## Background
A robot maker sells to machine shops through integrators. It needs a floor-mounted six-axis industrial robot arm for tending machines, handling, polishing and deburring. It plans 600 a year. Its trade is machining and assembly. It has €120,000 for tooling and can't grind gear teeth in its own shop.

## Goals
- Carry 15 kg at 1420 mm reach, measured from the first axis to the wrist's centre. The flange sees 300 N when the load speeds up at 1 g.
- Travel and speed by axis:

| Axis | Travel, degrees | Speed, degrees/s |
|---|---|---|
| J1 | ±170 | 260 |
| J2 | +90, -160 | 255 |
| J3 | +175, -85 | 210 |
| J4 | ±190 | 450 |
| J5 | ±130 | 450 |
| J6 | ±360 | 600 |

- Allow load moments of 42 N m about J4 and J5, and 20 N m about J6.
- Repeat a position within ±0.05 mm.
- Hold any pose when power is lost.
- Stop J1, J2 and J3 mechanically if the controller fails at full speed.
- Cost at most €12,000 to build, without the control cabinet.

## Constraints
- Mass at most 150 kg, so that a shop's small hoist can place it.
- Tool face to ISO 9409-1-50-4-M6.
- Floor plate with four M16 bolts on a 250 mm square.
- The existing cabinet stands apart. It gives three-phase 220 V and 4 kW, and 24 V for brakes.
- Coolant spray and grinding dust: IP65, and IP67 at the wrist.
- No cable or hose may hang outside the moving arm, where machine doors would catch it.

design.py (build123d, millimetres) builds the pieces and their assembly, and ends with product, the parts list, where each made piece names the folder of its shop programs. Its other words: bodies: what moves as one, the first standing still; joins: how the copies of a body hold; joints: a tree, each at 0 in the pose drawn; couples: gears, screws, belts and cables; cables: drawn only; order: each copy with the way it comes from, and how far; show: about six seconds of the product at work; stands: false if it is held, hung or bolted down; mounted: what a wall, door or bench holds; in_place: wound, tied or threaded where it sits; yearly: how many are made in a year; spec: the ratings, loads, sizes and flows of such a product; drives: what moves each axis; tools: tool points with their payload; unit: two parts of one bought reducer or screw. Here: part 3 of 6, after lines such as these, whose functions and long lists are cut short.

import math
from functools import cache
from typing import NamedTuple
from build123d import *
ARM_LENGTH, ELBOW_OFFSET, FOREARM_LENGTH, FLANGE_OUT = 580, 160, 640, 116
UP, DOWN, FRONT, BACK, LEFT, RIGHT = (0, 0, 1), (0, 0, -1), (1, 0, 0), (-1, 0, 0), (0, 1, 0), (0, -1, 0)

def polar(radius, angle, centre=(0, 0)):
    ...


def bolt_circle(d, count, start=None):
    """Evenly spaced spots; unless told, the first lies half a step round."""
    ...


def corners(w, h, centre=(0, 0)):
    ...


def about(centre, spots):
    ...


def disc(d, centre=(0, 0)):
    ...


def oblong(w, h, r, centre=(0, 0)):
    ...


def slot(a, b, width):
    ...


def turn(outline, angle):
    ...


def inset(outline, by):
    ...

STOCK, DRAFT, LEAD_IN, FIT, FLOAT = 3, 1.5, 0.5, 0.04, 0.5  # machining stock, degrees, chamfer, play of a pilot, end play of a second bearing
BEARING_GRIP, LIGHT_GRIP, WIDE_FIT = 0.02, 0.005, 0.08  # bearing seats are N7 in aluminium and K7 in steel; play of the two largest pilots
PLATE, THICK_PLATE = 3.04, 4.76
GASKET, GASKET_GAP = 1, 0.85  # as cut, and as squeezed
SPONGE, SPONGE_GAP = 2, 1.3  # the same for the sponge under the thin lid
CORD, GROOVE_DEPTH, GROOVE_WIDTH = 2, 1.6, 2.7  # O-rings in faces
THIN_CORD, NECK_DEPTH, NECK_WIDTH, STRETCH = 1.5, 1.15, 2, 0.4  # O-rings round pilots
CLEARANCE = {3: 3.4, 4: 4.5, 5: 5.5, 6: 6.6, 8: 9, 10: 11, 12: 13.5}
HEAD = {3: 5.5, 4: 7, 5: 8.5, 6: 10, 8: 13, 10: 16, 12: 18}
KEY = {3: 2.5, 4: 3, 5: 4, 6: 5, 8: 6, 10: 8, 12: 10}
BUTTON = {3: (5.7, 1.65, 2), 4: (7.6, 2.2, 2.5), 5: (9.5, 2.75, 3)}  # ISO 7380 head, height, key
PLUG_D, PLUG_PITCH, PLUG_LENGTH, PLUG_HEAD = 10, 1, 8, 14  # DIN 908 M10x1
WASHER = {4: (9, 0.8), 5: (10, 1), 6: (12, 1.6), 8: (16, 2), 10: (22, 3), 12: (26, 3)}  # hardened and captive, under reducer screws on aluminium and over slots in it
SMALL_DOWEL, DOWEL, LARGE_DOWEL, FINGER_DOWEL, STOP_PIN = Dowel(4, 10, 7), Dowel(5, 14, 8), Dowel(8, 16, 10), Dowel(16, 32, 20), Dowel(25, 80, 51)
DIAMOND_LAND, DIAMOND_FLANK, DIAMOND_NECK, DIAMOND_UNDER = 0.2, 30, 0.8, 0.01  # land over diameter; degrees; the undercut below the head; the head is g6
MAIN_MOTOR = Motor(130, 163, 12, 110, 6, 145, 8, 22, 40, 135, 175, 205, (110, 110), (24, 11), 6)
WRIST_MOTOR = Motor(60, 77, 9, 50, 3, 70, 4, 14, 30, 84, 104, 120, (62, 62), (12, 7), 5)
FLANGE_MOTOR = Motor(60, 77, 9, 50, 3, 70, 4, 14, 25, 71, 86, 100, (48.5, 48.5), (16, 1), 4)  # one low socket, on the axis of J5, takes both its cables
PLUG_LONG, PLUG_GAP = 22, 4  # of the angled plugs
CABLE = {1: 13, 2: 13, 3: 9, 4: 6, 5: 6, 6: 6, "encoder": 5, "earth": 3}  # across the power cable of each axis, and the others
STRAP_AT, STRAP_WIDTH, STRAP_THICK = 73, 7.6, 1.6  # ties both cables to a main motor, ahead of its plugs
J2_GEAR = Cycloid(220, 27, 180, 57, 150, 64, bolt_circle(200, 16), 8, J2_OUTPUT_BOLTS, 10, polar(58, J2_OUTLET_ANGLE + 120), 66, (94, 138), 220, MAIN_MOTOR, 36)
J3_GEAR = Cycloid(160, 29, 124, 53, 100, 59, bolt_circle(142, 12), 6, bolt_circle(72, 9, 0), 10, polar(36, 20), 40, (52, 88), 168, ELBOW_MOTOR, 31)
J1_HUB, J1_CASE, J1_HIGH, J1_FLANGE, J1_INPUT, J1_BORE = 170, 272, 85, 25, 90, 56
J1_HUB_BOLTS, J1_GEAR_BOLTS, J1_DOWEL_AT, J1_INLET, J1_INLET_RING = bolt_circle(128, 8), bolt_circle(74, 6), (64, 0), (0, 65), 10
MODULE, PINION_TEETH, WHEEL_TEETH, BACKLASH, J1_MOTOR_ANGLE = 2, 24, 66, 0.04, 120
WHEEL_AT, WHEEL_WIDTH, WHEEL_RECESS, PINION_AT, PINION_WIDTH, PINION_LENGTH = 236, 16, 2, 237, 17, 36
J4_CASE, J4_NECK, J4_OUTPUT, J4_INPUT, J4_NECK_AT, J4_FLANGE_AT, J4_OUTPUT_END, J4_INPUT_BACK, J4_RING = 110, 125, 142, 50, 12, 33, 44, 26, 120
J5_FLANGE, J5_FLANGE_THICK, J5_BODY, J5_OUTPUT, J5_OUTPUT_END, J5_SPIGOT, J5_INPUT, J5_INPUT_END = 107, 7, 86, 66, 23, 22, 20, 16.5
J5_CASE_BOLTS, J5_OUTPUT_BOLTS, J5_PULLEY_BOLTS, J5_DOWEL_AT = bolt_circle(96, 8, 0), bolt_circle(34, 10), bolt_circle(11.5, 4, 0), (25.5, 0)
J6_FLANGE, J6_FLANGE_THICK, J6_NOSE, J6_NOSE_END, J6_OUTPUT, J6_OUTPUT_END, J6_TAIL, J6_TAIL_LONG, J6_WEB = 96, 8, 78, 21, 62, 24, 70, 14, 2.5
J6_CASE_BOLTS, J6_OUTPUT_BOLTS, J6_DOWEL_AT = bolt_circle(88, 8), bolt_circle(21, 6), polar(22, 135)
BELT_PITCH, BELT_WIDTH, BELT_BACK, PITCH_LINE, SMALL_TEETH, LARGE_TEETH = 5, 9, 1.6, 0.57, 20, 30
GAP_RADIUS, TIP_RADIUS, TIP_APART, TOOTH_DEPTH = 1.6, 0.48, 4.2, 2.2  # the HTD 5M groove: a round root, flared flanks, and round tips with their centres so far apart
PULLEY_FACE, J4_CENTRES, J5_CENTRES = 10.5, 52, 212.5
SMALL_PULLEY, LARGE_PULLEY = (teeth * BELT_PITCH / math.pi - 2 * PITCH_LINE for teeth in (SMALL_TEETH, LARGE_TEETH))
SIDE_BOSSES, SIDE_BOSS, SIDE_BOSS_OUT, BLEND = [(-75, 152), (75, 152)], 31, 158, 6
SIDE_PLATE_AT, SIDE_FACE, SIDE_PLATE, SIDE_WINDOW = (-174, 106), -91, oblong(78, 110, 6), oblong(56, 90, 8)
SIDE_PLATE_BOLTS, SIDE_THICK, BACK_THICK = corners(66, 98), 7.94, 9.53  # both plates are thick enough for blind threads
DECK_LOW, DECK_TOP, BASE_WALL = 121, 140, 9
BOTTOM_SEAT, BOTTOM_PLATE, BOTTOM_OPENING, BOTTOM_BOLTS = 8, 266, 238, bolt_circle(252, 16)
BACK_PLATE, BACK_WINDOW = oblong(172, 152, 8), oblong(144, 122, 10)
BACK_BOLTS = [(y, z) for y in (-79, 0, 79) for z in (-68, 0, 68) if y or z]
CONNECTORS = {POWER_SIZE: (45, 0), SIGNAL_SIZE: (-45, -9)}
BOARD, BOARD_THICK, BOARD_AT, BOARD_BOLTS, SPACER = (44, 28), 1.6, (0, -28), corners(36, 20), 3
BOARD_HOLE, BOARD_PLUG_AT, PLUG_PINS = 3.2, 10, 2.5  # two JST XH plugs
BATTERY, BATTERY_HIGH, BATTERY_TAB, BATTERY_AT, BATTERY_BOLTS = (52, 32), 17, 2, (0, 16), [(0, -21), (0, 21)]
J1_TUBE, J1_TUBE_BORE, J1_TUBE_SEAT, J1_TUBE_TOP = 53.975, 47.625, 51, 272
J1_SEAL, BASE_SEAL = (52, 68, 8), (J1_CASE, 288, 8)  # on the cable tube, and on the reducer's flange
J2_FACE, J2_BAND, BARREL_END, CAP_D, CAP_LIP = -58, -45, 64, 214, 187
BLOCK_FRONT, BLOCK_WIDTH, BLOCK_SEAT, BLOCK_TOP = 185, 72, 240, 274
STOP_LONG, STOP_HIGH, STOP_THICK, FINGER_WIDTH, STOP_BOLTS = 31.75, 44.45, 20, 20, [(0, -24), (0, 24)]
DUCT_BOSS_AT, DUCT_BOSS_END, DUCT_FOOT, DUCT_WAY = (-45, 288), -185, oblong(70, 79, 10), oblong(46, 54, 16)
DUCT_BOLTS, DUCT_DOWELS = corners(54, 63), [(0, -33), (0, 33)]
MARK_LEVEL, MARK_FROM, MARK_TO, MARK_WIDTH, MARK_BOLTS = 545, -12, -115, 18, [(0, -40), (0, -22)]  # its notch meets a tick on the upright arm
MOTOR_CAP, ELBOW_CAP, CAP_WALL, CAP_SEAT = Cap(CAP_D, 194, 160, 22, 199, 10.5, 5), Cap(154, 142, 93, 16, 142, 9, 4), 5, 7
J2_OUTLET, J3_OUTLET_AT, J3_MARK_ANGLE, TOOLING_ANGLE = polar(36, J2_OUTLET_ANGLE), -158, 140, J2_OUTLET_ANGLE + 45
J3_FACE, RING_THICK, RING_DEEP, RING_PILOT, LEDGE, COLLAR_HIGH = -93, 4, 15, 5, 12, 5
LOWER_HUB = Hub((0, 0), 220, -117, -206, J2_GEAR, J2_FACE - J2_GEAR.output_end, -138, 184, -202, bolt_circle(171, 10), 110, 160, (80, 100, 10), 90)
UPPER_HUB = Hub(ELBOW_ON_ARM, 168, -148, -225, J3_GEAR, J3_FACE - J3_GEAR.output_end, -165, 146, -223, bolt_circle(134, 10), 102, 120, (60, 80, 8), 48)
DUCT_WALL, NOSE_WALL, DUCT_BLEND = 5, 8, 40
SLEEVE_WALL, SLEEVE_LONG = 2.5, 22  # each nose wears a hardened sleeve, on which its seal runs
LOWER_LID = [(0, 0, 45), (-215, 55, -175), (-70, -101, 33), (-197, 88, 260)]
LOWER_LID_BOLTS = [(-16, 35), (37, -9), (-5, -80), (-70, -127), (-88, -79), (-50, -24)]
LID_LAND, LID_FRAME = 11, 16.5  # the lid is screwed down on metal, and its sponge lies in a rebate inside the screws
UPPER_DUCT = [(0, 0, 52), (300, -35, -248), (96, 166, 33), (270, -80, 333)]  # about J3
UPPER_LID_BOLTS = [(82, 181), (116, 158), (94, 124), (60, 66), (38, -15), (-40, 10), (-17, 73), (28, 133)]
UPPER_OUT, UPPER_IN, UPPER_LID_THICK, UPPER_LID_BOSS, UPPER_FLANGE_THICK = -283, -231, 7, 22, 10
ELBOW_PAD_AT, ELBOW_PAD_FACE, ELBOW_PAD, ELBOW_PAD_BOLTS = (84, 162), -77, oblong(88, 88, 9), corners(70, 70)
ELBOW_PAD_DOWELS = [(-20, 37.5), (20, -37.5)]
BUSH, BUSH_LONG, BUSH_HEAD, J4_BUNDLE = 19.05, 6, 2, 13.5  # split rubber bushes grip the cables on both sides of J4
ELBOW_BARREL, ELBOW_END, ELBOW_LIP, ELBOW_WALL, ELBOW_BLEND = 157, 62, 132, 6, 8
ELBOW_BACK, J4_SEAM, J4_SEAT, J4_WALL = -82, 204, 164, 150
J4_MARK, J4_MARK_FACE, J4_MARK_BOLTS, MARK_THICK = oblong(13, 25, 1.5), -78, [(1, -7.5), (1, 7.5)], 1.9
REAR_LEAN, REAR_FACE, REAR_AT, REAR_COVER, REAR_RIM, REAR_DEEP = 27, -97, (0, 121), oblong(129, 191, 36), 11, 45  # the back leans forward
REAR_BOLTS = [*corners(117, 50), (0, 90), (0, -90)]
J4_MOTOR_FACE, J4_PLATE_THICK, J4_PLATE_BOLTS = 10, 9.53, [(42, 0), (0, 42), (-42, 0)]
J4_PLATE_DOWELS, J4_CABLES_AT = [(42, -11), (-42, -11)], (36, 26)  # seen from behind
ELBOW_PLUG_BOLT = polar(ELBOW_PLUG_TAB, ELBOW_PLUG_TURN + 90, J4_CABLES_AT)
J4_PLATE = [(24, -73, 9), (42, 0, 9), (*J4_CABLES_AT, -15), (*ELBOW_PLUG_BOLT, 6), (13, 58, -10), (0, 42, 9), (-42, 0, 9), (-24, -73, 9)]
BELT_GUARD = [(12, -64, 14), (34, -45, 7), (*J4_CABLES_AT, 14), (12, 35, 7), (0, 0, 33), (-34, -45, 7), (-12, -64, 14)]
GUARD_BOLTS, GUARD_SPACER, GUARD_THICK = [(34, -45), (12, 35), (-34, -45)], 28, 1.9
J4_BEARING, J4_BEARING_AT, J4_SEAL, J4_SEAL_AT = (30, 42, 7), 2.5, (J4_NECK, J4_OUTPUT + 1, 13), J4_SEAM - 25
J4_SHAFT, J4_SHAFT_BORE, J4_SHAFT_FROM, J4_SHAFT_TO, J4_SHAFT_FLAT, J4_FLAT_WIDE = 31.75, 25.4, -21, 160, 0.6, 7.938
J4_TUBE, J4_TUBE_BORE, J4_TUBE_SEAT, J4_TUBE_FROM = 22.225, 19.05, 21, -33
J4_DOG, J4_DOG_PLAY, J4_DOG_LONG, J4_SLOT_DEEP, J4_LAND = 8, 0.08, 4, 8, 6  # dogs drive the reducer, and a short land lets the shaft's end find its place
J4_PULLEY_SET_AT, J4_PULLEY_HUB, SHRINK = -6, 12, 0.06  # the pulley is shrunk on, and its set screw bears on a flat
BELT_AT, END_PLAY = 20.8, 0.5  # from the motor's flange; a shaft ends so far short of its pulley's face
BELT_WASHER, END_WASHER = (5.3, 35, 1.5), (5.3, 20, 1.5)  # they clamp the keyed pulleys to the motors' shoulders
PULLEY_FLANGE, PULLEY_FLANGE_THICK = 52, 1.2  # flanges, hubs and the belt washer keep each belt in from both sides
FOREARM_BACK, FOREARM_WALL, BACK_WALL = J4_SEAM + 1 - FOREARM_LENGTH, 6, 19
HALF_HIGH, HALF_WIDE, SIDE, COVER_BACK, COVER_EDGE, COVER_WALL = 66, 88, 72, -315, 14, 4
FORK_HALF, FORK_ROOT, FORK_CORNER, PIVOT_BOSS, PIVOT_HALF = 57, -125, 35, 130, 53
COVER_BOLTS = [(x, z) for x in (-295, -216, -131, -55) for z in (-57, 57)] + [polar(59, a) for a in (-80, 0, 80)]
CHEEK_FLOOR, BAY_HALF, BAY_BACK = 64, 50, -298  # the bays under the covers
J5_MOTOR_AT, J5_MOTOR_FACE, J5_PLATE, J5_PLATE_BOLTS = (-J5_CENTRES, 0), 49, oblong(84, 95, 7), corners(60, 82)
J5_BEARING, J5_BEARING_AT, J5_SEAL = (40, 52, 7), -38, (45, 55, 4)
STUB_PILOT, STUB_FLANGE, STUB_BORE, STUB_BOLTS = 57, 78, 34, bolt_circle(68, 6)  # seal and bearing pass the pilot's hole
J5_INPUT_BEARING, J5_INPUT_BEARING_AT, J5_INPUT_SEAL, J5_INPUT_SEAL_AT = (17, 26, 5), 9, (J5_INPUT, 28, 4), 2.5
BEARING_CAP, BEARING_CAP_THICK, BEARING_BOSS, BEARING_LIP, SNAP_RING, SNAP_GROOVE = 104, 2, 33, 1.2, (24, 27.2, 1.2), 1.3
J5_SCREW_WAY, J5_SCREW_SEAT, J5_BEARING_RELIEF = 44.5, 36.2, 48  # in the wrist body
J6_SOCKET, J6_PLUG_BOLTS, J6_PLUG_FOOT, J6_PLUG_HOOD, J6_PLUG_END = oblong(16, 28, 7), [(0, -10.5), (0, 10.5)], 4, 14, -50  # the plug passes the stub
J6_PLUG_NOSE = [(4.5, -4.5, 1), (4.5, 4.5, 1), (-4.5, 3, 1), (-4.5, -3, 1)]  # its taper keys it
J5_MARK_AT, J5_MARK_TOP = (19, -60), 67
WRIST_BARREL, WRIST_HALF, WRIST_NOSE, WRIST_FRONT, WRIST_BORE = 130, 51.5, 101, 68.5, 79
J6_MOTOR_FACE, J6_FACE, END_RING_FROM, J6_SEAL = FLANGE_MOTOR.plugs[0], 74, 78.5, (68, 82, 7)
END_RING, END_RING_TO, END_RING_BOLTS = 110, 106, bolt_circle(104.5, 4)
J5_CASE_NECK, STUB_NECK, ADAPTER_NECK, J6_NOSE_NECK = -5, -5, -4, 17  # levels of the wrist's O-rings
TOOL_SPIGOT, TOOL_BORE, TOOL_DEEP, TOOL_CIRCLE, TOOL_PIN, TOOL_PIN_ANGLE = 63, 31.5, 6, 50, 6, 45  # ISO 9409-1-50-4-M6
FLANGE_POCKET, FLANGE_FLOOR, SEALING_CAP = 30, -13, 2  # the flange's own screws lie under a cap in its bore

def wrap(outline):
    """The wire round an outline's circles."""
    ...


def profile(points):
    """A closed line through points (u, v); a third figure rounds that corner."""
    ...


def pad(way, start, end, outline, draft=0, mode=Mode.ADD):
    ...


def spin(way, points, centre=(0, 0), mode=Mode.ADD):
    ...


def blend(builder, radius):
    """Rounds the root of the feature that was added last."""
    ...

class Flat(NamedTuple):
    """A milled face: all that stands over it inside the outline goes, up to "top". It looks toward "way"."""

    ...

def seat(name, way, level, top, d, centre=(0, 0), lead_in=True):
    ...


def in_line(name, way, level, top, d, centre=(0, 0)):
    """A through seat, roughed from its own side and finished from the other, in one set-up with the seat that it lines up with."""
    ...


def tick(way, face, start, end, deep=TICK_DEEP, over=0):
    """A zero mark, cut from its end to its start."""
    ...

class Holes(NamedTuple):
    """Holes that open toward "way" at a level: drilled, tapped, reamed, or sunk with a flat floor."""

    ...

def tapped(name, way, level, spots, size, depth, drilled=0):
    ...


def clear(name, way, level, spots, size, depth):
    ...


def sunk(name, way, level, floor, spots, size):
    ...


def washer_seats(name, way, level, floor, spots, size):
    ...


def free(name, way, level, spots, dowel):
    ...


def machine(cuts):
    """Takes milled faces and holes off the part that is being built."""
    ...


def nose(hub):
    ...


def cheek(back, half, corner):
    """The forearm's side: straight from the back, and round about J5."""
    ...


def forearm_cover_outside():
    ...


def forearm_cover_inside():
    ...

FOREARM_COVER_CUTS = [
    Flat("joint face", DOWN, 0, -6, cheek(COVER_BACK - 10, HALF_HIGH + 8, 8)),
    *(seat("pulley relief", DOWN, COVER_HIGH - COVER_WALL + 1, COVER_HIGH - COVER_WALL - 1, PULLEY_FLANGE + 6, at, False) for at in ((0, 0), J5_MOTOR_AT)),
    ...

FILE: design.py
def make_forearm_cover():
    with BuildPart() as cover:
        add(forearm_cover_outside())
        add(forearm_cover_inside(), mode=Mode.SUBTRACT)
        machine(FOREARM_COVER_CUTS)
    return cover.part


@cache
def wrist_outside():
    with BuildPart() as wrist:
        spin(LEFT, [(0, -70), (WRIST_BARREL / 2 - 0.5, -70), (WRIST_BARREL / 2 + 1.2, 0), (WRIST_BARREL / 2 - 0.5, 70), (0, 70)])
        pad(FRONT, 0, 90, disc(WRIST_NOSE))
        blend(wrist, BLEND)
        pad(FRONT, -WRIST_BARREL, WRIST_FRONT + STOCK, oblong(2 * (WRIST_HALF + STOCK), 2 * WRIST_BARREL, 0), mode=Mode.INTERSECT)
    return wrist.part


@cache
def wrist_inside():
    """The room for the J6 motor.."""
    with BuildPart() as room:
        pad(LEFT, -60, 60, disc(WRIST_BARREL - 14))
        pad(FRONT, 0, J6_MOTOR_FACE, disc(WRIST_BORE))
        pad(UP, -70, 70, oblong(140, 65, 3), mode=Mode.INTERSECT)
        pad(FRONT, J6_MOTOR_FACE - 1, WRIST_FRONT + 20, disc(WRIST_BORE - 2 * STOCK))
        pad(RIGHT, -20, -WRIST_HALF - 20, disc(J5_SCREW_WAY - 2 * STOCK))
    return room.part


J5_OUTPUT_FACE = CHEEK_FLOOR - J5_OUTPUT_END
WRIST_CUTS = [
    Flat("left side", LEFT, WRIST_HALF, WRIST_HALF + 7, disc(WRIST_BARREL + 8)),
    seat("reducer recess", LEFT, J5_OUTPUT_FACE + 2.5, WRIST_HALF, J5_BODY + 2, lead_in=False),
    seat("J5 output face", LEFT, J5_OUTPUT_FACE, J5_OUTPUT_FACE + 2.5, J5_OUTPUT + 1, lead_in=False),
    *in_line("J5 output pilot", LEFT, J5_SCREW_SEAT - 5, J5_OUTPUT_FACE, J5_SPIGOT + FIT),
    clear("J5 output screws", LEFT, J5_OUTPUT_FACE, J5_OUTPUT_BOLTS, 5, J5_OUTPUT_FACE - J5_SCREW_SEAT + 1),
    free("J5 dowel", LEFT, J5_OUTPUT_FACE, [J5_DOWEL_AT], SMALL_DOWEL),
    Flat("right side", RIGHT, -WRIST_HALF, -WRIST_HALF - 7, disc(WRIST_BARREL + 8)),
    seat("seal seat", RIGHT, -WRIST_HALF + J5_SEAL[2] + 0.5, -WRIST_HALF, J5_SEAL[1]),
    seat("bearing seat", RIGHT, J5_BEARING_AT, -WRIST_HALF + J5_SEAL[2] + 0.5, J5_BEARING[1] - BEARING_GRIP),
    seat("bearing relief", RIGHT, J5_BEARING_AT + 1, J5_BEARING_AT, J5_BEARING_RELIEF, lead_in=False),
    Holes("J5 screw seat", RIGHT, J5_BEARING_AT + 1, [(0, 0)], J5_SCREW_WAY, J5_SCREW_SEAT - J5_BEARING_AT - 1, "flat"),
    tick(RIGHT, -WRIST_HALF, (J5_MARK_AT[0], WRIST_BARREL / 2 - 4), (J5_MARK_AT[0], WRIST_BARREL / 2 + 2)),
    Flat("front", FRONT, WRIST_FRONT, WRIST_FRONT + 7, disc(WRIST_NOSE + 8)),
    seat("adapter seat", FRONT, J6_MOTOR_FACE - 1, WRIST_FRONT, WRIST_BORE + FIT),
    tapped("J6 reducer", FRONT, WRIST_FRONT, J6_CASE_BOLTS, 4, 13),
]


def make_wrist_body():
    with BuildPart() as wrist:
        add(wrist_outside())
        add(wrist_inside(), mode=Mode.SUBTRACT)
        machine(WRIST_CUTS)
    return wrist.part


# ================================================================ turned pieces: a profile of (radius, z), then holes
def broken(points):
    """A third figure breaks that corner by so much."""
    line = []
    for before, at, after in zip(points[-1:] + points, points, points[1:] + points[:1]):
        line += [tuple(at[k] + (p[k] - at[k]) * at[2] / math.dist(p[:2], at[:2]) for k in (0, 1)) for p in (before, after)] if len(at) > 2 else [at]
    return line


def neck(d, level):
    """The groove for an O-ring round a pilot."""
    spin(UP, corners(2 * NECK_DEPTH, NECK_WIDTH, (d / 2, level)), mode=Mode.SUBTRACT)


def turned(points, cuts=(), necks=(), grooves=()):
    with BuildPart() as piece:
        spin(UP, broken(points))
        for d, level in necks:
            neck(d, level)
        for d, level in grooves:  # for a snap ring in the bore
            pad(UP, level - SNAP_GROOVE / 2, level + SNAP_GROOVE / 2, disc(d), mode=Mode.SUBTRACT)
        machine(cuts)
    return piece.part


def guard_thick(gear):
    return gear.nose_end - gear.flange_thick


def guard_seat(gear):
    return guard_thick(gear) - gear.case_size - 4 - WASHER[gear.case_size][1]


def guard_profile(gear):
    bore, rim = gear.body / 2 + 0.05, gear.guard / 2
    return [(bore, 0, LEAD_IN), (rim, 0, LEAD_IN), (rim, guard_thick(gear), 1), (bore, guard_thick(gear), LEAD_IN)]


def guard_cuts(gear):
    mark = tick(UP, guard_thick(gear), *(polar(gear.guard / 2 + out, J3_MARK_ANGLE) for out in (-2, 4)))
    return [*([mark] if gear is J3_GEAR else []), washer_seats("screw seats", UP, guard_thick(gear), guard_seat(gear), gear.case_bolts, gear.case_size),
            clear("screws", UP, guard_seat(gear), gear.case_bolts, gear.case_size, guard_seat(gear) + 1)]


def make_j2_guard_ring():
    return turned(guard_profile(J2_GEAR), guard_cuts(J2_GEAR))


def make_j3_guard_ring():
    return turned(guard_profile(J3_GEAR), guard_cuts(J3_GEAR))


def ring_profile(hub):
    (track, seal, width), back, pilot = hub.seal, RING_THICK - RING_DEEP, (hub.opening - WIDE_FIT) / 2
    return [(seal / 2, back, LEAD_IN), (seal / 2 + 6, back, 1), (seal / 2 + 6, -RING_PILOT), (pilot, -RING_PILOT, LEAD_IN), (pilot, 0), (hub.ring / 2, 0), (hub.ring / 2, RING_THICK, 1),
            (hub.collar / 2, RING_THICK), (hub.collar / 2, RING_THICK + COLLAR_HIGH, LEAD_IN), (track / 2 + 1, RING_THICK + COLLAR_HIGH, LEAD_IN),
            (track / 2 + 1, back + width), (seal / 2, back + width)]


def ring_cuts(hub):
    return [clear("screws", UP, RING_THICK, hub.ring_bolts, 4, RING_THICK + 1)]


def make_lower_hub_ring():
    return turned(ring_profile(LOWER_HUB), ring_cuts(LOWER_HUB))


def make_upper_hub_ring():
    return turned(ring_profile(UPPER_HUB), ring_cuts(UPPER_HUB))


J1_TUBE_LONG, J1_TUBE_GRIP = J1_TUBE_TOP - DECK_TOP, DECK_TOP - DECK_LOW + 1
J1_TUBE_PROFILE = [(J1_TUBE_BORE / 2, -J1_TUBE_GRIP, 0.8), ((J1_TUBE_SEAT - FIT) / 2, -J1_TUBE_GRIP, LEAD_IN), ((J1_TUBE_SEAT - FIT) / 2, 0), (J1_TUBE / 2, 0),
                   (J1_TUBE / 2, J1_TUBE_LONG - 20), (J1_SEAL[0] / 2, J1_TUBE_LONG - 19), (J1_SEAL[0] / 2, J1_TUBE_LONG, 1), (J1_TUBE_BORE / 2, J1_TUBE_LONG, 0.8)]


def make_j1_cable_tube():
    return turned(J1_TUBE_PROFILE)


J4_OUTPUT_FACE = J4_SEAT + J4_OUTPUT_END
J4_TUBE_PROFILE = [(J4_TUBE_BORE / 2, J4_TUBE_FROM - J4_OUTPUT_FACE, 0.8), (J4_TUBE / 2, J4_TUBE_FROM - J4_OUTPUT_FACE, LEAD_IN), (J4_TUBE / 2, 0),
                   ((J4_TUBE_SEAT - FIT) / 2, 0), ((J4_TUBE_SEAT - FIT) / 2, BACK_WALL - 2, 0.3), (J4_TUBE_BORE / 2, BACK_WALL - 2, LEAD_IN)]


def make_j4_cable_tube():
    return turned(J4_TUBE_PROFILE)


J4_JOURNAL, J4_SHOULDERS = J4_BEARING[0] / 2 + 0.005, (J4_BEARING_AT + J4_BEARING[2], J4_SEAT - J4_INPUT_BACK - FLOAT)
J4_SHAFT_PROFILE = [(J4_SHAFT_BORE / 2, J4_SHAFT_FROM), (J4_JOURNAL, J4_SHAFT_FROM, LEAD_IN), (J4_JOURNAL, J4_SHOULDERS[0]), (J4_SHAFT / 2, J4_SHOULDERS[0]),
                    (J4_SHAFT / 2, J4_SHOULDERS[1]), (J4_JOURNAL, J4_SHOULDERS[1]), (J4_JOURNAL, J4_SHOULDERS[1] + J4_LAND),
                    (J4_JOURNAL - 0.4, J4_SHOULDERS[1] + J4_LAND + 1.5), (J4_JOURNAL - 0.4, J4_SHAFT_TO, LEAD_IN), (J4_SHAFT_BORE / 2, J4_SHAFT_TO)]
J4_FLAT_AT = J4_BEARING[0] / 2 - J4_SHAFT_FLAT

J4_SHAFT_CUTS = [Flat("set screw flat", LEFT, J4_FLAT_AT, J4_SHAFT / 2, slot((-9, J4_PULLEY_SET_AT), (9, J4_PULLEY_SET_AT), J4_FLAT_WIDE), True),
                 Flat("dog slots", UP, J4_SHAFT_TO - J4_SLOT_DEEP, J4_SHAFT_TO, slot((0, -J4_SHAFT / 2 - 4), (0, J4_SHAFT / 2 + 4), J4_DOG), True, stage="flanks")]


def make_j4_shaft():
    return turned(J4_SHAFT_PROFILE, J4_SHAFT_CUTS)


def tooth_gaps(teeth, d, floor, top, way=UP):
    """Each groove flares from its root round both tips, and ends in the air outside the rim."""
    tip = d / 2 - TIP_RADIUS + 0.02
    half = math.degrees(math.asin(TIP_APART / 2 / tip))
    side = [(*polar(tip, half), -TIP_RADIUS), (*polar(d / 2 + GAP_RADIUS + 0.1, 1.45 * half), GAP_RADIUS)]
    groove = [(d / 2 - TOOTH_DEPTH + GAP_RADIUS, 0, GAP_RADIUS), *((u, -v, r) for u, v, r in side), *side[::-1]]
    return [Flat("tooth gap", way, floor, top, turn(groove, 360 * k / teeth), True) for k in range(teeth)]


# The motors' pulleys have z = 0 on the shaft's shoulder.
MOTOR_BORE, SHAFT_END = (WRIST_MOTOR.shaft + FIT / 2) / 2, WRIST_MOTOR.shaft_out - WRIST_MOTOR.shoulder + END_PLAY
MOTOR_PULLEY_PROFILE = [(MOTOR_BORE, 0, LEAD_IN), (18, 0, LEAD_IN), (18, SHAFT_END - PULLEY_FACE), (SMALL_PULLEY / 2, SHAFT_END - PULLEY_FACE), (SMALL_PULLEY / 2, SHAFT_END),
                        (MOTOR_BORE, SHAFT_END, LEAD_IN)]
MOTOR_PULLEY_CUTS = tooth_gaps(SMALL_TEETH, SMALL_PULLEY, SHAFT_END - PULLEY_FACE, SHAFT_END)
J4_PULLEY_BORE, J4_PULLEY_LONG = J4_JOURNAL - SHRINK / 2, J4_PULLEY_HUB + PULLEY_FACE
J4_PULLEY_PROFILE = [(J4_PULLEY_BORE, 0, LEAD_IN), (17, 0), (17, 5), (PULLEY_FLANGE / 2, 5, LEAD_IN), (PULLEY_FLANGE / 2, J4_PULLEY_HUB), (LARGE_PULLEY / 2, J4_PULLEY_HUB),
                     (LARGE_PULLEY / 2, J4_PULLEY_LONG), (J4_PULLEY_BORE, J4_PULLEY_LONG, LEAD_IN)]
J4_PULLEY_CUTS = [*tooth_gaps(LARGE_TEETH, LARGE_PULLEY, J4_PULLEY_HUB, J4_PULLEY_LONG),
                  tapped("set screw", LEFT, PULLEY_FLANGE / 2, [(0, J4_BEARING_AT - J4_PULLEY_SET_AT)], 4, 13, 16)]

# The J5 pulley is a cup over its bearing, and has z = 0 on the cheek's floor, as the reducer and its cap have.
BEARING_CAP_FACE = J5_FLANGE_THICK + BEARING_CAP_THICK
J5_INPUT_BEARING_TO = J5_INPUT_BEARING_AT + J5_INPUT_BEARING[2]
BEARING_CAP_TOP, J5_INPUT_SEAL_TO = J5_INPUT_BEARING_TO + BEARING_LIP, J5_INPUT_SEAL_AT + J5_INPUT_SEAL[2]
J5_TEETH_FROM, J5_TEETH_TO, J5_BELT_AT, J5_PULLEY_SEAT, J5_HUB_AT, J5_HUB = BEARING_CAP_FACE + 0.4, 19.2, 9.8, J5_INPUT_END + 2.1, J5_INPUT_BEARING_TO + 0.1, 19.8
J5_PULLEY_END, J5_PULLEY_BORE, J5_PULLEY_CUP = J5_TEETH_TO + PULLEY_FLANGE_THICK, (J5_INPUT_BEARING[0] + FIT) / 2, BEARING_BOSS + 2
J5_PULLEY_PROFILE = [(J5_PULLEY_CUP / 2, J5_TEETH_FROM, LEAD_IN), (LARGE_PULLEY / 2, J5_TEETH_FROM), (LARGE_PULLEY / 2, J5_TEETH_TO), (PULLEY_FLANGE / 2, J5_TEETH_TO, 0.4),
                     (PULLEY_FLANGE / 2, J5_PULLEY_END), (9.5, J5_PULLEY_END), (9.5, J5_PULLEY_SEAT), (0, J5_PULLEY_SEAT), (0, J5_INPUT_END),
                     (J5_PULLEY_BORE, J5_INPUT_END), (J5_PULLEY_BORE, J5_HUB_AT, 0.3), (J5_PULLEY_CUP / 2, J5_HUB_AT)]
J5_PULLEY_TEETH = tooth_gaps(LARGE_TEETH, LARGE_PULLEY, J5_TEETH_TO, J5_TEETH_FROM, DOWN)
J5_PULLEY_CUTS = [Flat("room for the cap's lip", DOWN, BEARING_CAP_TOP + 0.6, J5_HUB_AT, disc(J5_PULLEY_CUP - 0.2), True, island=J5_HUB),
                  clear("screws", DOWN, J5_INPUT_END, J5_PULLEY_BOLTS, 3, J5_PULLEY_SEAT - J5_INPUT_END + 0.5)]
CAP_SEAT_BORE, CAP_PILOT = (J5_INPUT_BEARING[1] - LIGHT_GRIP) / 2, (J5_OUTPUT + 0.1 - FIT) / 2
BEARING_CAP_PROFILE = [(J5_INPUT_SEAL[1] / 2, J5_INPUT_SEAL_AT, LEAD_IN), (CAP_PILOT, J5_INPUT_SEAL_AT, LEAD_IN), (CAP_PILOT, J5_FLANGE_THICK), (BEARING_CAP / 2, J5_FLANGE_THICK),
                       (BEARING_CAP / 2, BEARING_CAP_FACE), (BEARING_BOSS / 2, BEARING_CAP_FACE), (BEARING_BOSS / 2, BEARING_CAP_TOP, LEAD_IN), (CAP_SEAT_BORE - 1.5, BEARING_CAP_TOP),
                       (CAP_SEAT_BORE - 1.5, J5_INPUT_BEARING_TO), (CAP_SEAT_BORE, J5_INPUT_BEARING_TO), (CAP_SEAT_BORE, J5_INPUT_SEAL_TO, 0.3), (J5_INPUT_SEAL[1] / 2, J5_INPUT_SEAL_TO)]
BEARING_CAP_GROOVES = [(SNAP_RING[1], J5_INPUT_BEARING_AT - SNAP_GROOVE / 2)]
BEARING_CAP_CUTS = [clear("screws", DOWN, J5_FLANGE_THICK, J5_CASE_BOLTS, 4, BEARING_CAP_THICK + 1)]
# The motor pulley's flange holds the belt off the bearing cap
J5_MOTOR_TEETH, J5_MOTOR_PULLEY_FACE = CHEEK_FLOOR + J5_BELT_AT - J5_MOTOR_FACE - WRIST_MOTOR.shoulder, 9.7
J5_MOTOR_PULLEY_END = J5_MOTOR_TEETH + J5_MOTOR_PULLEY_FACE
J5_MOTOR_PULLEY_PROFILE = [(MOTOR_BORE, 0, LEAD_IN), (14, 0, LEAD_IN), (14, J5_MOTOR_TEETH - 8), (PULLEY_FLANGE / 2, J5_MOTOR_TEETH - 8, LEAD_IN), (PULLEY_FLANGE / 2, J5_MOTOR_TEETH),
                           (LARGE_PULLEY / 2, J5_MOTOR_TEETH), (LARGE_PULLEY / 2, J5_MOTOR_PULLEY_END), (END_WASHER[1] / 2 + 1, J5_MOTOR_PULLEY_END),
                           (END_WASHER[1] / 2 + 1, SHAFT_END), (MOTOR_BORE, SHAFT_END, LEAD_IN)]
J5_MOTOR_PULLEY_CUTS = tooth_gaps(LARGE_TEETH, LARGE_PULLEY, J5_MOTOR_TEETH, J5_MOTOR_PULLEY_END)


def keyway(m, start, end):
    pad(UP, start, end, oblong(m.keyway, m.key + FIT, 0, (m.keyway / 2, 0)), mode=Mode.SUBTRACT)


def keyed_pulley(points, cuts):
    with BuildPart() as pulley:
        spin(UP, broken(points))
        machine(cuts)
        keyway(WRIST_MOTOR, 0, SHAFT_END)
    return pulley.part


def make_motor_pulley():
    return keyed_pulley(MOTOR_PULLEY_PROFILE, MOTOR_PULLEY_CUTS)


def make_j5_motor_pulley():
    return keyed_pulley(J5_MOTOR_PULLEY_PROFILE, J5_MOTOR_PULLEY_CUTS)


def make_j4_pulley():
    return turned(J4_PULLEY_PROFILE, J4_PULLEY_CUTS)


def make_j5_pulley():
    return turned(J5_PULLEY_PROFILE, J5_PULLEY_CUTS + J5_PULLEY_TEETH)


def make_j5_bearing_cap():
    return turned(BEARING_CAP_PROFILE, BEARING_CAP_CUTS, grooves=BEARING_CAP_GROOVES)


def tip_radius(teeth):
    return MODULE * (teeth + 2) / 2


def flanks(teeth):
    """Points on the rising and the falling flank of each tooth: involutes of 20 degrees, with the first tooth on +x."""
    pitch = MODULE * teeth / 2
    base, root = pitch * math.cos(math.radians(20)), pitch - 1.25 * MODULE

    def half(r):
        roll = math.acos(min(base / r, 1))
        return math.degrees((math.pi * MODULE / 2 - BACKLASH) / (2 * pitch) + math.tan(math.radians(20)) - math.radians(20) - math.tan(roll) + roll)

    radii = [root + (tip_radius(teeth) - root) * k / 8 for k in range(9)]
    return [[polar(r, 360 * k / teeth + side * half(r)) for r in radii[::-side]] for k in range(teeth) for side in (-1, 1)]


def gear_face(teeth):
    # The hob leaves a fillet at each root, which is drawn sharp
    lines = [[Vector(point) for point in flank] for flank in flanks(teeth)]
    return Face(Wire([edge for a, b in zip(lines, lines[1:] + lines[:1]) for edge in (Edge.make_spline(a), Edge.make_line(a[-1], b[0]))]))


WHEEL_SEAT = WHEEL_WIDTH - 6
WHEEL_PROFILE = [(J1_BORE / 2, WHEEL_RECESS), ((J1_INPUT + FIT) / 2, WHEEL_RECESS), ((J1_INPUT + FIT) / 2, 0, LEAD_IN), (tip_radius(WHEEL_TEETH), 0),
                 (tip_radius(WHEEL_TEETH), WHEEL_WIDTH), (J1_BORE / 2, WHEEL_WIDTH, LEAD_IN)]
WHEEL_CUTS = [sunk("screw seats", UP, WHEEL_WIDTH, WHEEL_SEAT, J1_GEAR_BOLTS, 6), clear("screws", UP, WHEEL_SEAT, J1_GEAR_BOLTS, 6, WHEEL_SEAT)]
PINION_PROFILE = [((MAIN_MOTOR.shaft + FIT / 2) / 2, 0, LEAD_IN), (tip_radius(PINION_TEETH), 0), (tip_radius(PINION_TEETH), PINION_WIDTH), (19, PINION_WIDTH),
                  (19, PINION_LENGTH, LEAD_IN), ((MAIN_MOTOR.shaft + FIT / 2) / 2, PINION_LENGTH, LEAD_IN)]


def make_j1_centre_gear():
    with BuildPart() as wheel:
        extrude(gear_face(WHEEL_TEETH), WHEEL_WIDTH, dir=UP)
        spin(UP, [(0, 0), *broken(WHEEL_PROFILE)[3::-1], *broken(WHEEL_PROFILE)[:-3:-1], (0, WHEEL_WIDTH)], mode=Mode.SUBTRACT)
        machine(WHEEL_CUTS)
    return wheel.part


def make_j1_pinion():
    with BuildPart() as pinion:
        extrude(gear_face(PINION_TEETH), PINION_LENGTH, dir=UP)
        spin(UP, broken([(r + 1 if r == tip_radius(PINION_TEETH) else r, *rest) for r, *rest in PINION_PROFILE]), mode=Mode.INTERSECT)
        keyway(MAIN_MOTOR, 0, PINION_LENGTH)
    return pinion.part


STUB_THICK, STUB_END, STUB_JOURNAL = 4, -CHEEK_FLOOR - J5_BEARING_AT, (J5_BEARING[0] - FIT / 2) / 2  # the bearing's inner ring slides on it
STUB_PROFILE = [(STUB_BORE / 2, STUB_END, 1), (STUB_JOURNAL, STUB_END, LEAD_IN), (STUB_JOURNAL, STUB_END + J5_BEARING[2] + FLOAT), (J5_SEAL[0] / 2, STUB_END + J5_BEARING[2] + FLOAT, LEAD_IN),
                (J5_SEAL[0] / 2, PIVOT_HALF - CHEEK_FLOOR), (STUB_PILOT / 2, PIVOT_HALF - CHEEK_FLOOR, 1), (STUB_PILOT / 2, 0), (STUB_FLANGE / 2, 0), (STUB_FLANGE / 2, STUB_THICK, LEAD_IN), (STUB_BORE / 2, STUB_THICK, 4)]
STUB_NECKS = [(STUB_PILOT, STUB_NECK)]
STUB_CUTS = [clear("screws", UP, STUB_THICK, STUB_BOLTS, 4, STUB_THICK + 1)]


def make_j5_stub():
    return turned(STUB_PROFILE, STUB_CUTS, STUB_NECKS)


ADAPTER_BACK, ADAPTER_FLOOR, ADAPTER_SEAT, ADAPTER_TOP = (x - WRIST_FRONT for x in (J6_MOTOR_FACE, J6_FACE - J6_TAIL_LONG - 0.5, J6_FACE, END_RING_FROM))
ADAPTER_PROFILE = [((FLANGE_MOTOR.pilot + FIT) / 2, ADAPTER_BACK, LEAD_IN), (WRIST_BORE / 2, ADAPTER_BACK, LEAD_IN), (WRIST_BORE / 2, 0), (END_RING / 2, 0, LEAD_IN),
                   (END_RING / 2, ADAPTER_TOP), ((J6_FLANGE + FIT) / 2, ADAPTER_TOP, LEAD_IN), ((J6_FLANGE + FIT) / 2, ADAPTER_SEAT), (J6_TAIL / 2 + 0.25, ADAPTER_SEAT, LEAD_IN),
                   (J6_TAIL / 2 + 0.25, ADAPTER_FLOOR), (18, ADAPTER_FLOOR), (18, ADAPTER_BACK + 4.5), ((FLANGE_MOTOR.pilot + FIT) / 2, ADAPTER_BACK + 4.5)]
ADAPTER_NECKS = [(WRIST_BORE, ADAPTER_NECK)]
ADAPTER_CUTS = [tapped("motor", DOWN, ADAPTER_BACK, FLANGE_MOTOR.bolts, 4, 6.5),  # blind, as the grease lies behind them
                clear("reducer screws", UP, ADAPTER_SEAT, J6_CASE_BOLTS, 4, ADAPTER_SEAT + 1), tapped("end ring", UP, ADAPTER_TOP, END_RING_BOLTS, 3, ADAPTER_TOP + 1)]


def make_j6_adapter():
    return turned(ADAPTER_PROFILE, ADAPTER_CUTS, ADAPTER_NECKS)


END_RING_LONG = END_RING_TO - END_RING_FROM
END_RING_SEAT, END_RING_STEP = END_RING_LONG - 5.5, J6_FACE + J6_FLANGE_THICK + 5 - END_RING_FROM
END_RING_PROFILE = [(J6_FLANGE / 2 + 0.2, 0, LEAD_IN), (END_RING / 2, 0), (END_RING / 2, END_RING_LONG, LEAD_IN), (J6_SEAL[1] / 2, END_RING_LONG, LEAD_IN),
                    (J6_SEAL[1] / 2, END_RING_LONG - J6_SEAL[2]), ((J6_NOSE + FIT) / 2, END_RING_LONG - J6_SEAL[2]), ((J6_NOSE + FIT) / 2, END_RING_STEP, 1), (J6_FLANGE / 2 + 0.2, END_RING_STEP)]
END_RING_CUTS = [tick(UP, END_RING_LONG, polar(43, TOOL_PIN_ANGLE), polar(47, TOOL_PIN_ANGLE), 0.5),  # the tool's pin hole points at it
                 sunk("screw seats", UP, END_RING_LONG, END_RING_SEAT, END_RING_BOLTS, 3), clear("screws", UP, END_RING_SEAT, END_RING_BOLTS, 3, END_RING_SEAT + 0.5)]


def make_end_ring():
    return turned(END_RING_PROFILE, END_RING_CUTS)


FLANGE_SEAT = J6_FACE + J6_OUTPUT_END - FLANGE_OUT
FLANGE_PROFILE = [(0, FLANGE_SEAT), ((J6_OUTPUT + FIT) / 2, FLANGE_SEAT), ((J6_OUTPUT + FIT) / 2, FLANGE_SEAT - 2, LEAD_IN), (J6_SEAL[0] / 2, FLANGE_SEAT - 2),
                  (J6_SEAL[0] / 2, -TOOL_DEEP, 1), (TOOL_SPIGOT / 2, -TOOL_DEEP), (TOOL_SPIGOT / 2, 0, LEAD_IN), (TOOL_BORE / 2, 0, LEAD_IN), (TOOL_BORE / 2, -TOOL_DEEP),
                  (FLANGE_POCKET / 2, -TOOL_DEEP), (FLANGE_POCKET / 2, FLANGE_FLOOR), (0, FLANGE_FLOOR)]
FLANGE_CUTS = [tapped("tool screws", UP, 0, bolt_circle(TOOL_CIRCLE, 4, 0), 6, 10), Holes("tool pin", UP, 0, [polar(TOOL_CIRCLE / 2, TOOL_PIN_ANGLE)], TOOL_PIN, 8, "ream"),
               clear("J6 output screws", DOWN, FLANGE_SEAT, J6_OUTPUT_BOLTS, 5, FLANGE_FLOOR - FLANGE_SEAT + 1), free("J6 dowel", DOWN, FLANGE_SEAT, [J6_DOWEL_AT], SMALL_DOWEL)]


def make_tool_flange():
    return turned(FLANGE_PROFILE, FLANGE_CUTS)


# ================================================================ milled, laser-cut and die-cut pieces
STOP_CUTS = [*(Flat("shoulder", DOWN, -STOP_THICK, -STOP_HIGH - 1, oblong(STOP_LONG + 20, 36, 8, (0, side * (FINGER_WIDTH / 2 + 18))), True) for side in (-1, 1)),
             clear("screws", DOWN, -STOP_THICK, STOP_BOLTS, 10, STOP_THICK + 1), free("dowel", UP, 0, [(0, 0)], FINGER_DOWEL)]


def make_j1_stop():
    with BuildPart() as stop:
        Box(STOP_LONG, BLOCK_WIDTH, STOP_HIGH, align=(Align.CENTER, Align.CENTER, Align.MAX))
        machine(STOP_CUTS)
    return stop.part


def blank(outline, windows=(), bolts=(), size=4, pads=()):
    """A flat blank with its windows and screw holes; pads stay standing in the windows."""
    with BuildSketch() as sketch:
        add(Face(wrap(outline)))
        for window in windows:
            add(Face(wrap(window)).cut(*(Face(wrap(p)) for p in pads)) if pads else Face(wrap(window)), mode=Mode.SUBTRACT)
        if bolts:
            with Locations(*bolts):
                Circle(CLEARANCE[size] / 2, mode=Mode.SUBTRACT)
    return sketch.sketch


def flat_piece(sketch, thickness, cuts=()):
    with BuildPart() as piece:
        extrude(sketch, thickness, dir=UP)
        machine(cuts)
    return piece.part


def connector_bolts(size):
    return corners(32, size)


def connector_cutout(size):
    return oblong(35, size - 21, 3)


def connector_plate_blank():
    return blank(BACK_PLATE, [about(at, connector_cutout(size)) for size, at in CONNECTORS.items()])


CONNECTOR_SCREWS = [spot for size, at in CONNECTORS.items() for spot in about(at, connector_bolts(size))]
CONNECTOR_PLATE_CUTS = [clear("screws", DOWN, 0, BACK_BOLTS, 5, BACK_THICK + 1), tapped("connectors", DOWN, 0, CONNECTOR_SCREWS, 4, 6.1, 7.2)]


def make_connector_plate():
    return flat_piece(connector_plate_blank(), BACK_THICK, CONNECTOR_PLATE_CUTS)


INNER_BOLTS = [(u, -v) for u, v in (*about(BOARD_AT, BOARD_BOLTS), *about(BATTERY_AT, BATTERY_BOLTS))]
SIDE_PLATE_CUTS = [clear("screws", DOWN, 0, SIDE_PLATE_BOLTS, 4, SIDE_THICK + 1), tapped("board and battery", DOWN, 0, INNER_BOLTS, 3, 4.8)]


def make_side_plate():
    return flat_piece(blank(SIDE_PLATE), SIDE_THICK, SIDE_PLATE_CUTS)


def make_bottom_plate():
    return flat_piece(blank(disc(BOTTOM_PLATE), (), BOTTOM_BOLTS, 5), PLATE)


def make_lower_duct_lid():
    return flat_piece(blank(LOWER_LID, (), LOWER_LID_BOLTS), PLATE)


def make_zero_mark():
    notch = [(-4, MARK_TO - 2, 0), (4, MARK_TO - 2, 0), (0, MARK_TO + 3, 0.5)]
    return flat_piece(blank(oblong(MARK_WIDTH, MARK_FROM - MARK_TO, 2, (0, (MARK_FROM + MARK_TO) / 2)), [notch], MARK_BOLTS), PLATE)


def make_j4_mark():
    return flat_piece(blank(J4_MARK, [slot((-10, 0), (-1, 0), 2)], J4_MARK_BOLTS, 3), MARK_THICK)


def make_belt_guard():
    return flat_piece(blank(BELT_GUARD, [disc(J4_TUBE + 3), disc(BUSH, J4_CABLES_AT)], GUARD_BOLTS), GUARD_THICK)


BELT_TAKE_UP = 1.5  # each way, in the motor plates' slots


def j5_plate_blank():
    slots = [slot((u - BELT_TAKE_UP, v), (u + BELT_TAKE_UP, v), CLEARANCE[5]) for u, v in J5_PLATE_BOLTS]
    return blank(J5_PLATE, [disc(WRIST_MOTOR.pilot + 0.4), *slots], WRIST_MOTOR.bolts)


def make_j5_motor_plate():
    return flat_piece(j5_plate_blank(), THICK_PLATE)


J4_MOTOR_BOLTS = about((0, -J4_CENTRES), WRIST_MOTOR.bolts)


def j4_plate_blank():
    return blank(J4_PLATE, [disc(J4_BEARING[1] - 4), slot((0, -J4_CENTRES - BELT_TAKE_UP), (0, -J4_CENTRES + BELT_TAKE_UP), WRIST_MOTOR.pilot + 0.4)])


J4_PLATE_CUTS = [seat("bearing seat", DOWN, J4_MOTOR_FACE - J4_BEARING_AT, 0, J4_BEARING[1] - BEARING_GRIP),
                 *(Flat("motor slot", DOWN, J4_PLATE_THICK + 0.5, 0, slot((u, v - BELT_TAKE_UP), (u, v + BELT_TAKE_UP), CLEARANCE[4]), True) for u, v in J4_MOTOR_BOLTS),
                 clear("screws", DOWN, 0, J4_PLATE_BOLTS, 5, J4_PLATE_THICK + 1), free("dowels", DOWN, 0, J4_PLATE_DOWELS, DOWEL),
                 tapped("belt guard and plugs", DOWN, 0, [*GUARD_BOLTS, ELBOW_PLUG_BOLT], 4, J4_PLATE_THICK + 1.5)]


def make_j4_motor_plate():
    return flat_piece(j4_plate_blank(), J4_PLATE_THICK, J4_PLATE_CUTS)


def make_battery_board():
    with BuildPart() as board:
        with BuildSketch():
            Rectangle(*BOARD)
            with Locations(*BOARD_BOLTS):
                Circle(BOARD_HOLE / 2, mode=Mode.SUBTRACT)
        extrude(amount=BOARD_THICK)
    return board.part


def gasket(*shape, **more):
    return flat_piece(blank(*shape, **more), GASKET)


def make_bottom_gasket():
    return gasket(disc(BOTTOM_PLATE), [disc(BOTTOM_OPENING)], BOTTOM_BOLTS, 5)


def make_connector_gasket():
    return gasket(BACK_PLATE, [BACK_WINDOW], BACK_BOLTS, 5)


def make_side_gasket():
    return gasket(SIDE_PLATE, [SIDE_WINDOW], SIDE_PLATE_BOLTS)


def make_motor_cap_gasket():
    return gasket(disc(MOTOR_CAP.rim - 1), [disc(CAP_LIP)], MOTOR_CAP.bolts, 5)


def make_elbow_cap_gasket():
    return gasket(disc(ELBOW_CAP.rim - 1), [disc(ELBOW_LIP - 1)], ELBOW_CAP.bolts)


def make_lower_ring_gasket():
    return gasket(disc(LOWER_HUB.ring), [disc(LOWER_HUB.opening + 1)], LOWER_HUB.ring_bolts)


def make_upper_ring_gasket():
    return gasket(disc(UPPER_HUB.ring), [disc(UPPER_HUB.opening + 1)], UPPER_HUB.ring_bolts)


def make_lower_foot_gasket():
    return gasket(DUCT_FOOT, [DUCT_WAY], DUCT_BOLTS + DUCT_DOWELS, 5)


def make_upper_foot_gasket():
    return gasket(ELBOW_PAD, [oblong(70, 62, 28, (2, 0))], ELBOW_PAD_BOLTS + ELBOW_PAD_DOWELS, 5)


def make_lower_lid_gasket():
    return flat_piece(blank(inset(LOWER_LID, LID_LAND + 0.3), [inset(LOWER_LID, LID_FRAME)]), SPONGE)


def make_upper_lid_gasket():
    return gasket(inset(UPPER_DUCT, 0.5), [inset(UPPER_DUCT, DUCT_WALL + 1)], UPPER_LID_BOLTS, pads=[disc(UPPER_LID_BOSS, spot) for spot in UPPER_LID_BOLTS])


def make_rear_gasket():
    return gasket(inset(REAR_COVER, 0.5), [inset(REAR_COVER, REAR_RIM + 1)], REAR_BOLTS)


def make_forearm_gasket():
    return gasket(cheek(COVER_BACK + 1, HALF_HIGH - 0.5, 2), [cheek(BAY_BACK, BAY_HALF, 12), disc(J5_FLANGE + 1)], COVER_BOLTS)


# ================================================================ bought parts
def hex_socket(key, top, depth):
    extrude(Plane.XY.offset(top) * profile(bolt_circle(key / math.cos(math.radians(30)), 6)), depth, dir=DOWN, mode=Mode.SUBTRACT)


@cache
def make_screw(kind, size, length):
    r, tip = size / 2, min(0.12 * size, 0.6)
    shank = [(0, -length), (r, -length, tip), (r, 0)]
    with BuildPart() as screw:
        if kind == "ISO4762":
            spin(UP, broken([*shank, (HEAD[size] / 2, 0), (HEAD[size] / 2, size, size / 10), (0, size)]))
            hex_socket(KEY[size], size, 0.55 * size)
        elif kind == "washer":
            d, thick = WASHER[size]
            spin(UP, broken([(0, thick - length), (r, thick - length, tip), (r, 0), (d / 2, 0), (d / 2, thick), (HEAD[size] / 2, thick), (HEAD[size] / 2, thick + size, size / 10), (0, thick + size)]))
            hex_socket(KEY[size], thick + size, 0.55 * size)
        elif kind == "ISO7380":
            d, high, key = BUTTON[size]
            spin(UP, broken([*shank, (d / 2, 0), (d / 2, 0.15 * high), (0.45 * d, 0.4 * high), (0.2 * d + 0.2, high), (0, high)]))
            hex_socket(key, high, 0.6 * high)
        else:
            spin(UP, broken([*shank, (0, 0)]))
            hex_socket(r, 0, r)
    return screw.part


@cache
def make_dowel(dowel):
    return turned([(0, 0), (dowel.d / 2, 0, dowel.d / 10), (dowel.d / 2, dowel.length, dowel.d / 10), (0, dowel.length)])


@cache
def make_diamond_pin(dowel):
    """Its lands look along y."""
    r, land, lead = dowel.d / 2, DIAMOND_LAND * dowel.d / 2, dowel.d / 10
    head, neck, ridge = r - DIAMOND_UNDER / 2, dowel.sunk - DIAMOND_NECK, land + r * math.tan(math.radians(DIAMOND_FLANK))
    with BuildPart() as pin:
        add(turned([(0, 0), (r, 0, lead), (r, neck), (r - lead, neck), (r - lead, dowel.sunk), (head, dowel.sunk), (head, dowel.length, lead), (0, dowel.length)]))
        for side in (-1, 1):
            relief = profile([(side * u, v) for u, v in ((land, -r), (ridge, 0), (land, r), (dowel.d, r), (dowel.d, -r))])
            extrude(Plane.XY.offset(dowel.sunk) * relief, dowel.length - dowel.sunk, dir=UP, mode=Mode.SUBTRACT)
    return pin.part


def make_screw_plug():
    with BuildPart() as plug:
        spin(UP, broken([(0, -PLUG_LENGTH), (PLUG_D / 2, -PLUG_LENGTH, 0.6), (PLUG_D / 2, 0), (PLUG_HEAD / 2, 0), (PLUG_HEAD / 2, 3, 0.5), (0, 3)]))
        hex_socket(5, 3, 5)
    return plug.part


def make_grease_plug():
    with BuildPart() as plug:
        spin(UP, broken([(0, -PLUG_LENGTH), (PLUG_D / 2, -PLUG_LENGTH, 0.6), (PLUG_D / 2, 0, 0.3), (0, 0)]))
        hex_socket(5, 0, 4)
    return plug.part


def make_ring(bore, outside, width):
    return turned([(bore / 2, 0), (outside / 2, 0), (outside / 2, width), (bore / 2, width)])


def make_bearing_ring(sizes, outer):
    bore, outside, width = sizes
    race = bore + 0.32 * (outside - bore)
    return make_ring(race + 0.06, outside, width) if outer else make_ring(bore, race, width)


def make_lip_seal(track, outside, width):
    r, rim = track / 2, outside / 2
    return turned([(r + 0.6, 0), (rim, 0, 0.5), (rim, width, 0.5), (rim - 1.8, width), (rim - 1.8, 1.8), (r + 2.4, 1.8), (r + 2.4, 0.8 * width), (r + 0.8, 0.8 * width), (r - 0.2, 0.6 * width)])

def make_seal_sleeve(hub):
    r, track = nose(hub) / 2, hub.seal[0] / 2
    return turned([(r, 0, LEAD_IN), (track, 0), (track, SLEEVE_LONG - 4), (track - 1.8, SLEEVE_LONG), (r, SLEEVE_LONG)])


def make_o_ring(bore, cord=CORD):
    with BuildPart() as ring:
        Torus((bore + cord) / 2, cord / 2)
    return ring.part


def neck_ring(d):
    """The bore of the O-ring for a pilot."""
    return d - 2 * THIN_CORD


def make_neck_ring(d):
    return make_o_ring(neck_ring(d) + STRETCH, THIN_CORD)


def ring_groove(bore, level, out, centre=(0, 0)):
    """The groove for an O-ring, in a face that looks up (out = 1) or down."""
    low, high = bore / 2 - 0.2, bore / 2 - 0.2 + GROOVE_WIDTH
    spin(UP, [(low, level), (high, level), (high, level - out * GROOVE_DEPTH), (low, level - out * GROOVE_DEPTH)], centre, Mode.SUBTRACT)


def in_groove(level, out):
    return Pos(0, 0, level - out * (GROOVE_DEPTH - CORD / 2))


def case_corners(m):
    flat, corner = m.frame / 2 - 1, (m.circle - HEAD[m.bolt]) / 2 - 1
    near = corner * math.sqrt(2) - flat
    return [polar(side * near, a + 90, polar(flat, a)) for a in range(0, 360, 90) for side in (-1, 1)]


def motor_case(m, start, end):
    extrude(Plane.XY.offset(-start) * profile(case_corners(m)), end - start, dir=DOWN)


def motor_holes(m):
    if m is WRIST_MOTOR:
        return [tapped("flange", UP, 0, m.bolts, 4, m.flange, m.flange)]
    plug = [tapped("plug", FRONT, m.frame / 2 + m.plug[1], about((0, -m.plugs[0]), J6_PLUG_BOLTS), 3, 7.5)] if m is FLANGE_MOTOR else []
    return [Holes("flange", UP, 0, m.bolts, CLEARANCE[m.bolt], m.flange, "flat"), *plug]


def motor_socket(m, k):
    """Where the power (0) or the encoder (1) cable ends, and the way it comes in."""
    (width, out), side = m.plug, 1 - 2 * k
    return (m.frame / 2 + out, side * (width + PLUG_GAP) / 2, -m.plugs[k]), DOWN


def cable_size(axis, k):
    return CABLE["encoder" if k else axis]


def under_strap(k):
    """Where a main motor's cable is held against its case."""
    (_, y, _), way = motor_socket(MAIN_MOTOR, k)
    return (case_corners(MAIN_MOTOR)[0][0] + cable_size(1, k) / 2, y - k * CABLE["encoder"], -STRAP_AT), way


def make_cable_strap():
    first, _, *others = [(*corner, 0) for corner in case_corners(MAIN_MOTOR)]
    loop = [first, *((*under_strap(k)[0][:2], cable_size(1, k) / 2) for k in (1, 0)), *others]
    with BuildPart() as strap:
        pad(UP, -STRAP_WIDTH / 2, STRAP_WIDTH / 2, inset(loop, -STRAP_THICK))
        pad(UP, -STRAP_WIDTH / 2 - 2, STRAP_WIDTH / 2 + 2, oblong(12, 8, 1, (0, MAIN_MOTOR.frame / 2 + 3)))  # its lock
        pad(UP, -STRAP_WIDTH, STRAP_WIDTH, loop, mode=Mode.SUBTRACT)
    return strap.part


@cache
def make_stator(m):
    journal, (width, out) = m.shaft / 2 + 3.05, m.plug
    with BuildPart() as stator:
        pad(DOWN, 0, -m.flange, oblong(m.frame, m.frame, 2))
        pad(DOWN, 0, -m.flange, disc(m.across), mode=Mode.INTERSECT)
        pad(UP, 0, m.pilot_high, disc(m.pilot))
        motor_case(m, m.flange, m.stator)
        if m is FLANGE_MOTOR:
            face, at = m.frame / 2 + out, (0, -m.plugs[0])
            pad(BACK, face, face - out - 2, about(at, J6_SOCKET))
            pad(BACK, face, face - 4.2, about(at, inset(J6_PLUG_NOSE, -0.1)), mode=Mode.SUBTRACT)
        else:
            for (x, y, z), _ in (motor_socket(m, k) for k in (0, 1)):
                pad(DOWN, z, z - PLUG_LONG, oblong(out + 3 + width / 2, width, 3, (x + (width / 2 - out - 3) / 2, y)))
        spin(UP, [(0, m.pilot_high), (journal, m.pilot_high), (journal, -14), (0.28 * m.frame, -14), (0.28 * m.frame, 10 - m.stator), (journal, 10 - m.stator),
                  (journal, -m.stator), (0, -m.stator)], mode=Mode.SUBTRACT)
        machine(motor_holes(m))
        if m is not WRIST_MOTOR:
            ring_groove(m.ring, 0, 1)
    return stator.part


def rotor_holes(m):
    return [tapped("shaft end", UP, m.shaft_out, [(0, 0)], m.end_screw, 2.5 * m.end_screw)]


@cache
def make_rotor(m):
    journal, core, tail = m.shaft / 2 + 3, 0.28 * m.frame - 0.5, m.shaft / 4
    with BuildPart() as rotor:
        spin(UP, broken([(0, m.shaft_out), (m.shaft / 2, m.shaft_out, LEAD_IN), (m.shaft / 2, m.shoulder), (journal, m.shoulder), (journal, -14.1), (core, -14.1),
                         (core, 10.1 - m.stator), (journal, 10.1 - m.stator), (journal, -m.stator - 3), (core, -m.stator - 3), (core, -m.stator - 7), (tail, -m.stator - 7),
                         (tail, -m.brake - 4), (core / 2, -m.brake - 4), (core / 2, -m.brake - 5), (0, -m.brake - 5)]))
        pad(FRONT, 0, (m.shaft + m.key) / 2 - 0.5, slot((0, m.pilot_high + 8), (0, m.shaft_out - 5), m.key))
        machine(rotor_holes(m))
    return rotor.part


@cache
def make_brake(m):
    with BuildPart() as brake:
        motor_case(m, m.stator, m.brake)
        spin(UP, [(0, -m.stator), (0.28 * m.frame, -m.stator), (0.28 * m.frame, -m.stator - 7.2), (m.shaft / 4 + 1, -m.stator - 7.2), (m.shaft / 4 + 1, -m.brake), (0, -m.brake)], mode=Mode.SUBTRACT)
    return brake.part


@cache
def make_encoder(m):
    r = 0.4 * m.frame
    return turned([(0, -m.encoder), (r, -m.encoder, 3), (r, -m.brake), (r / 2, -m.brake), (r / 2, -m.brake - 7), (0, -m.brake - 7)])


def race(r, low, high, play=0.0):
    return [(r + play, low - play), (r + 4 + play, low - play), (r + 4 + play, high + play), (r + play, high + play)]
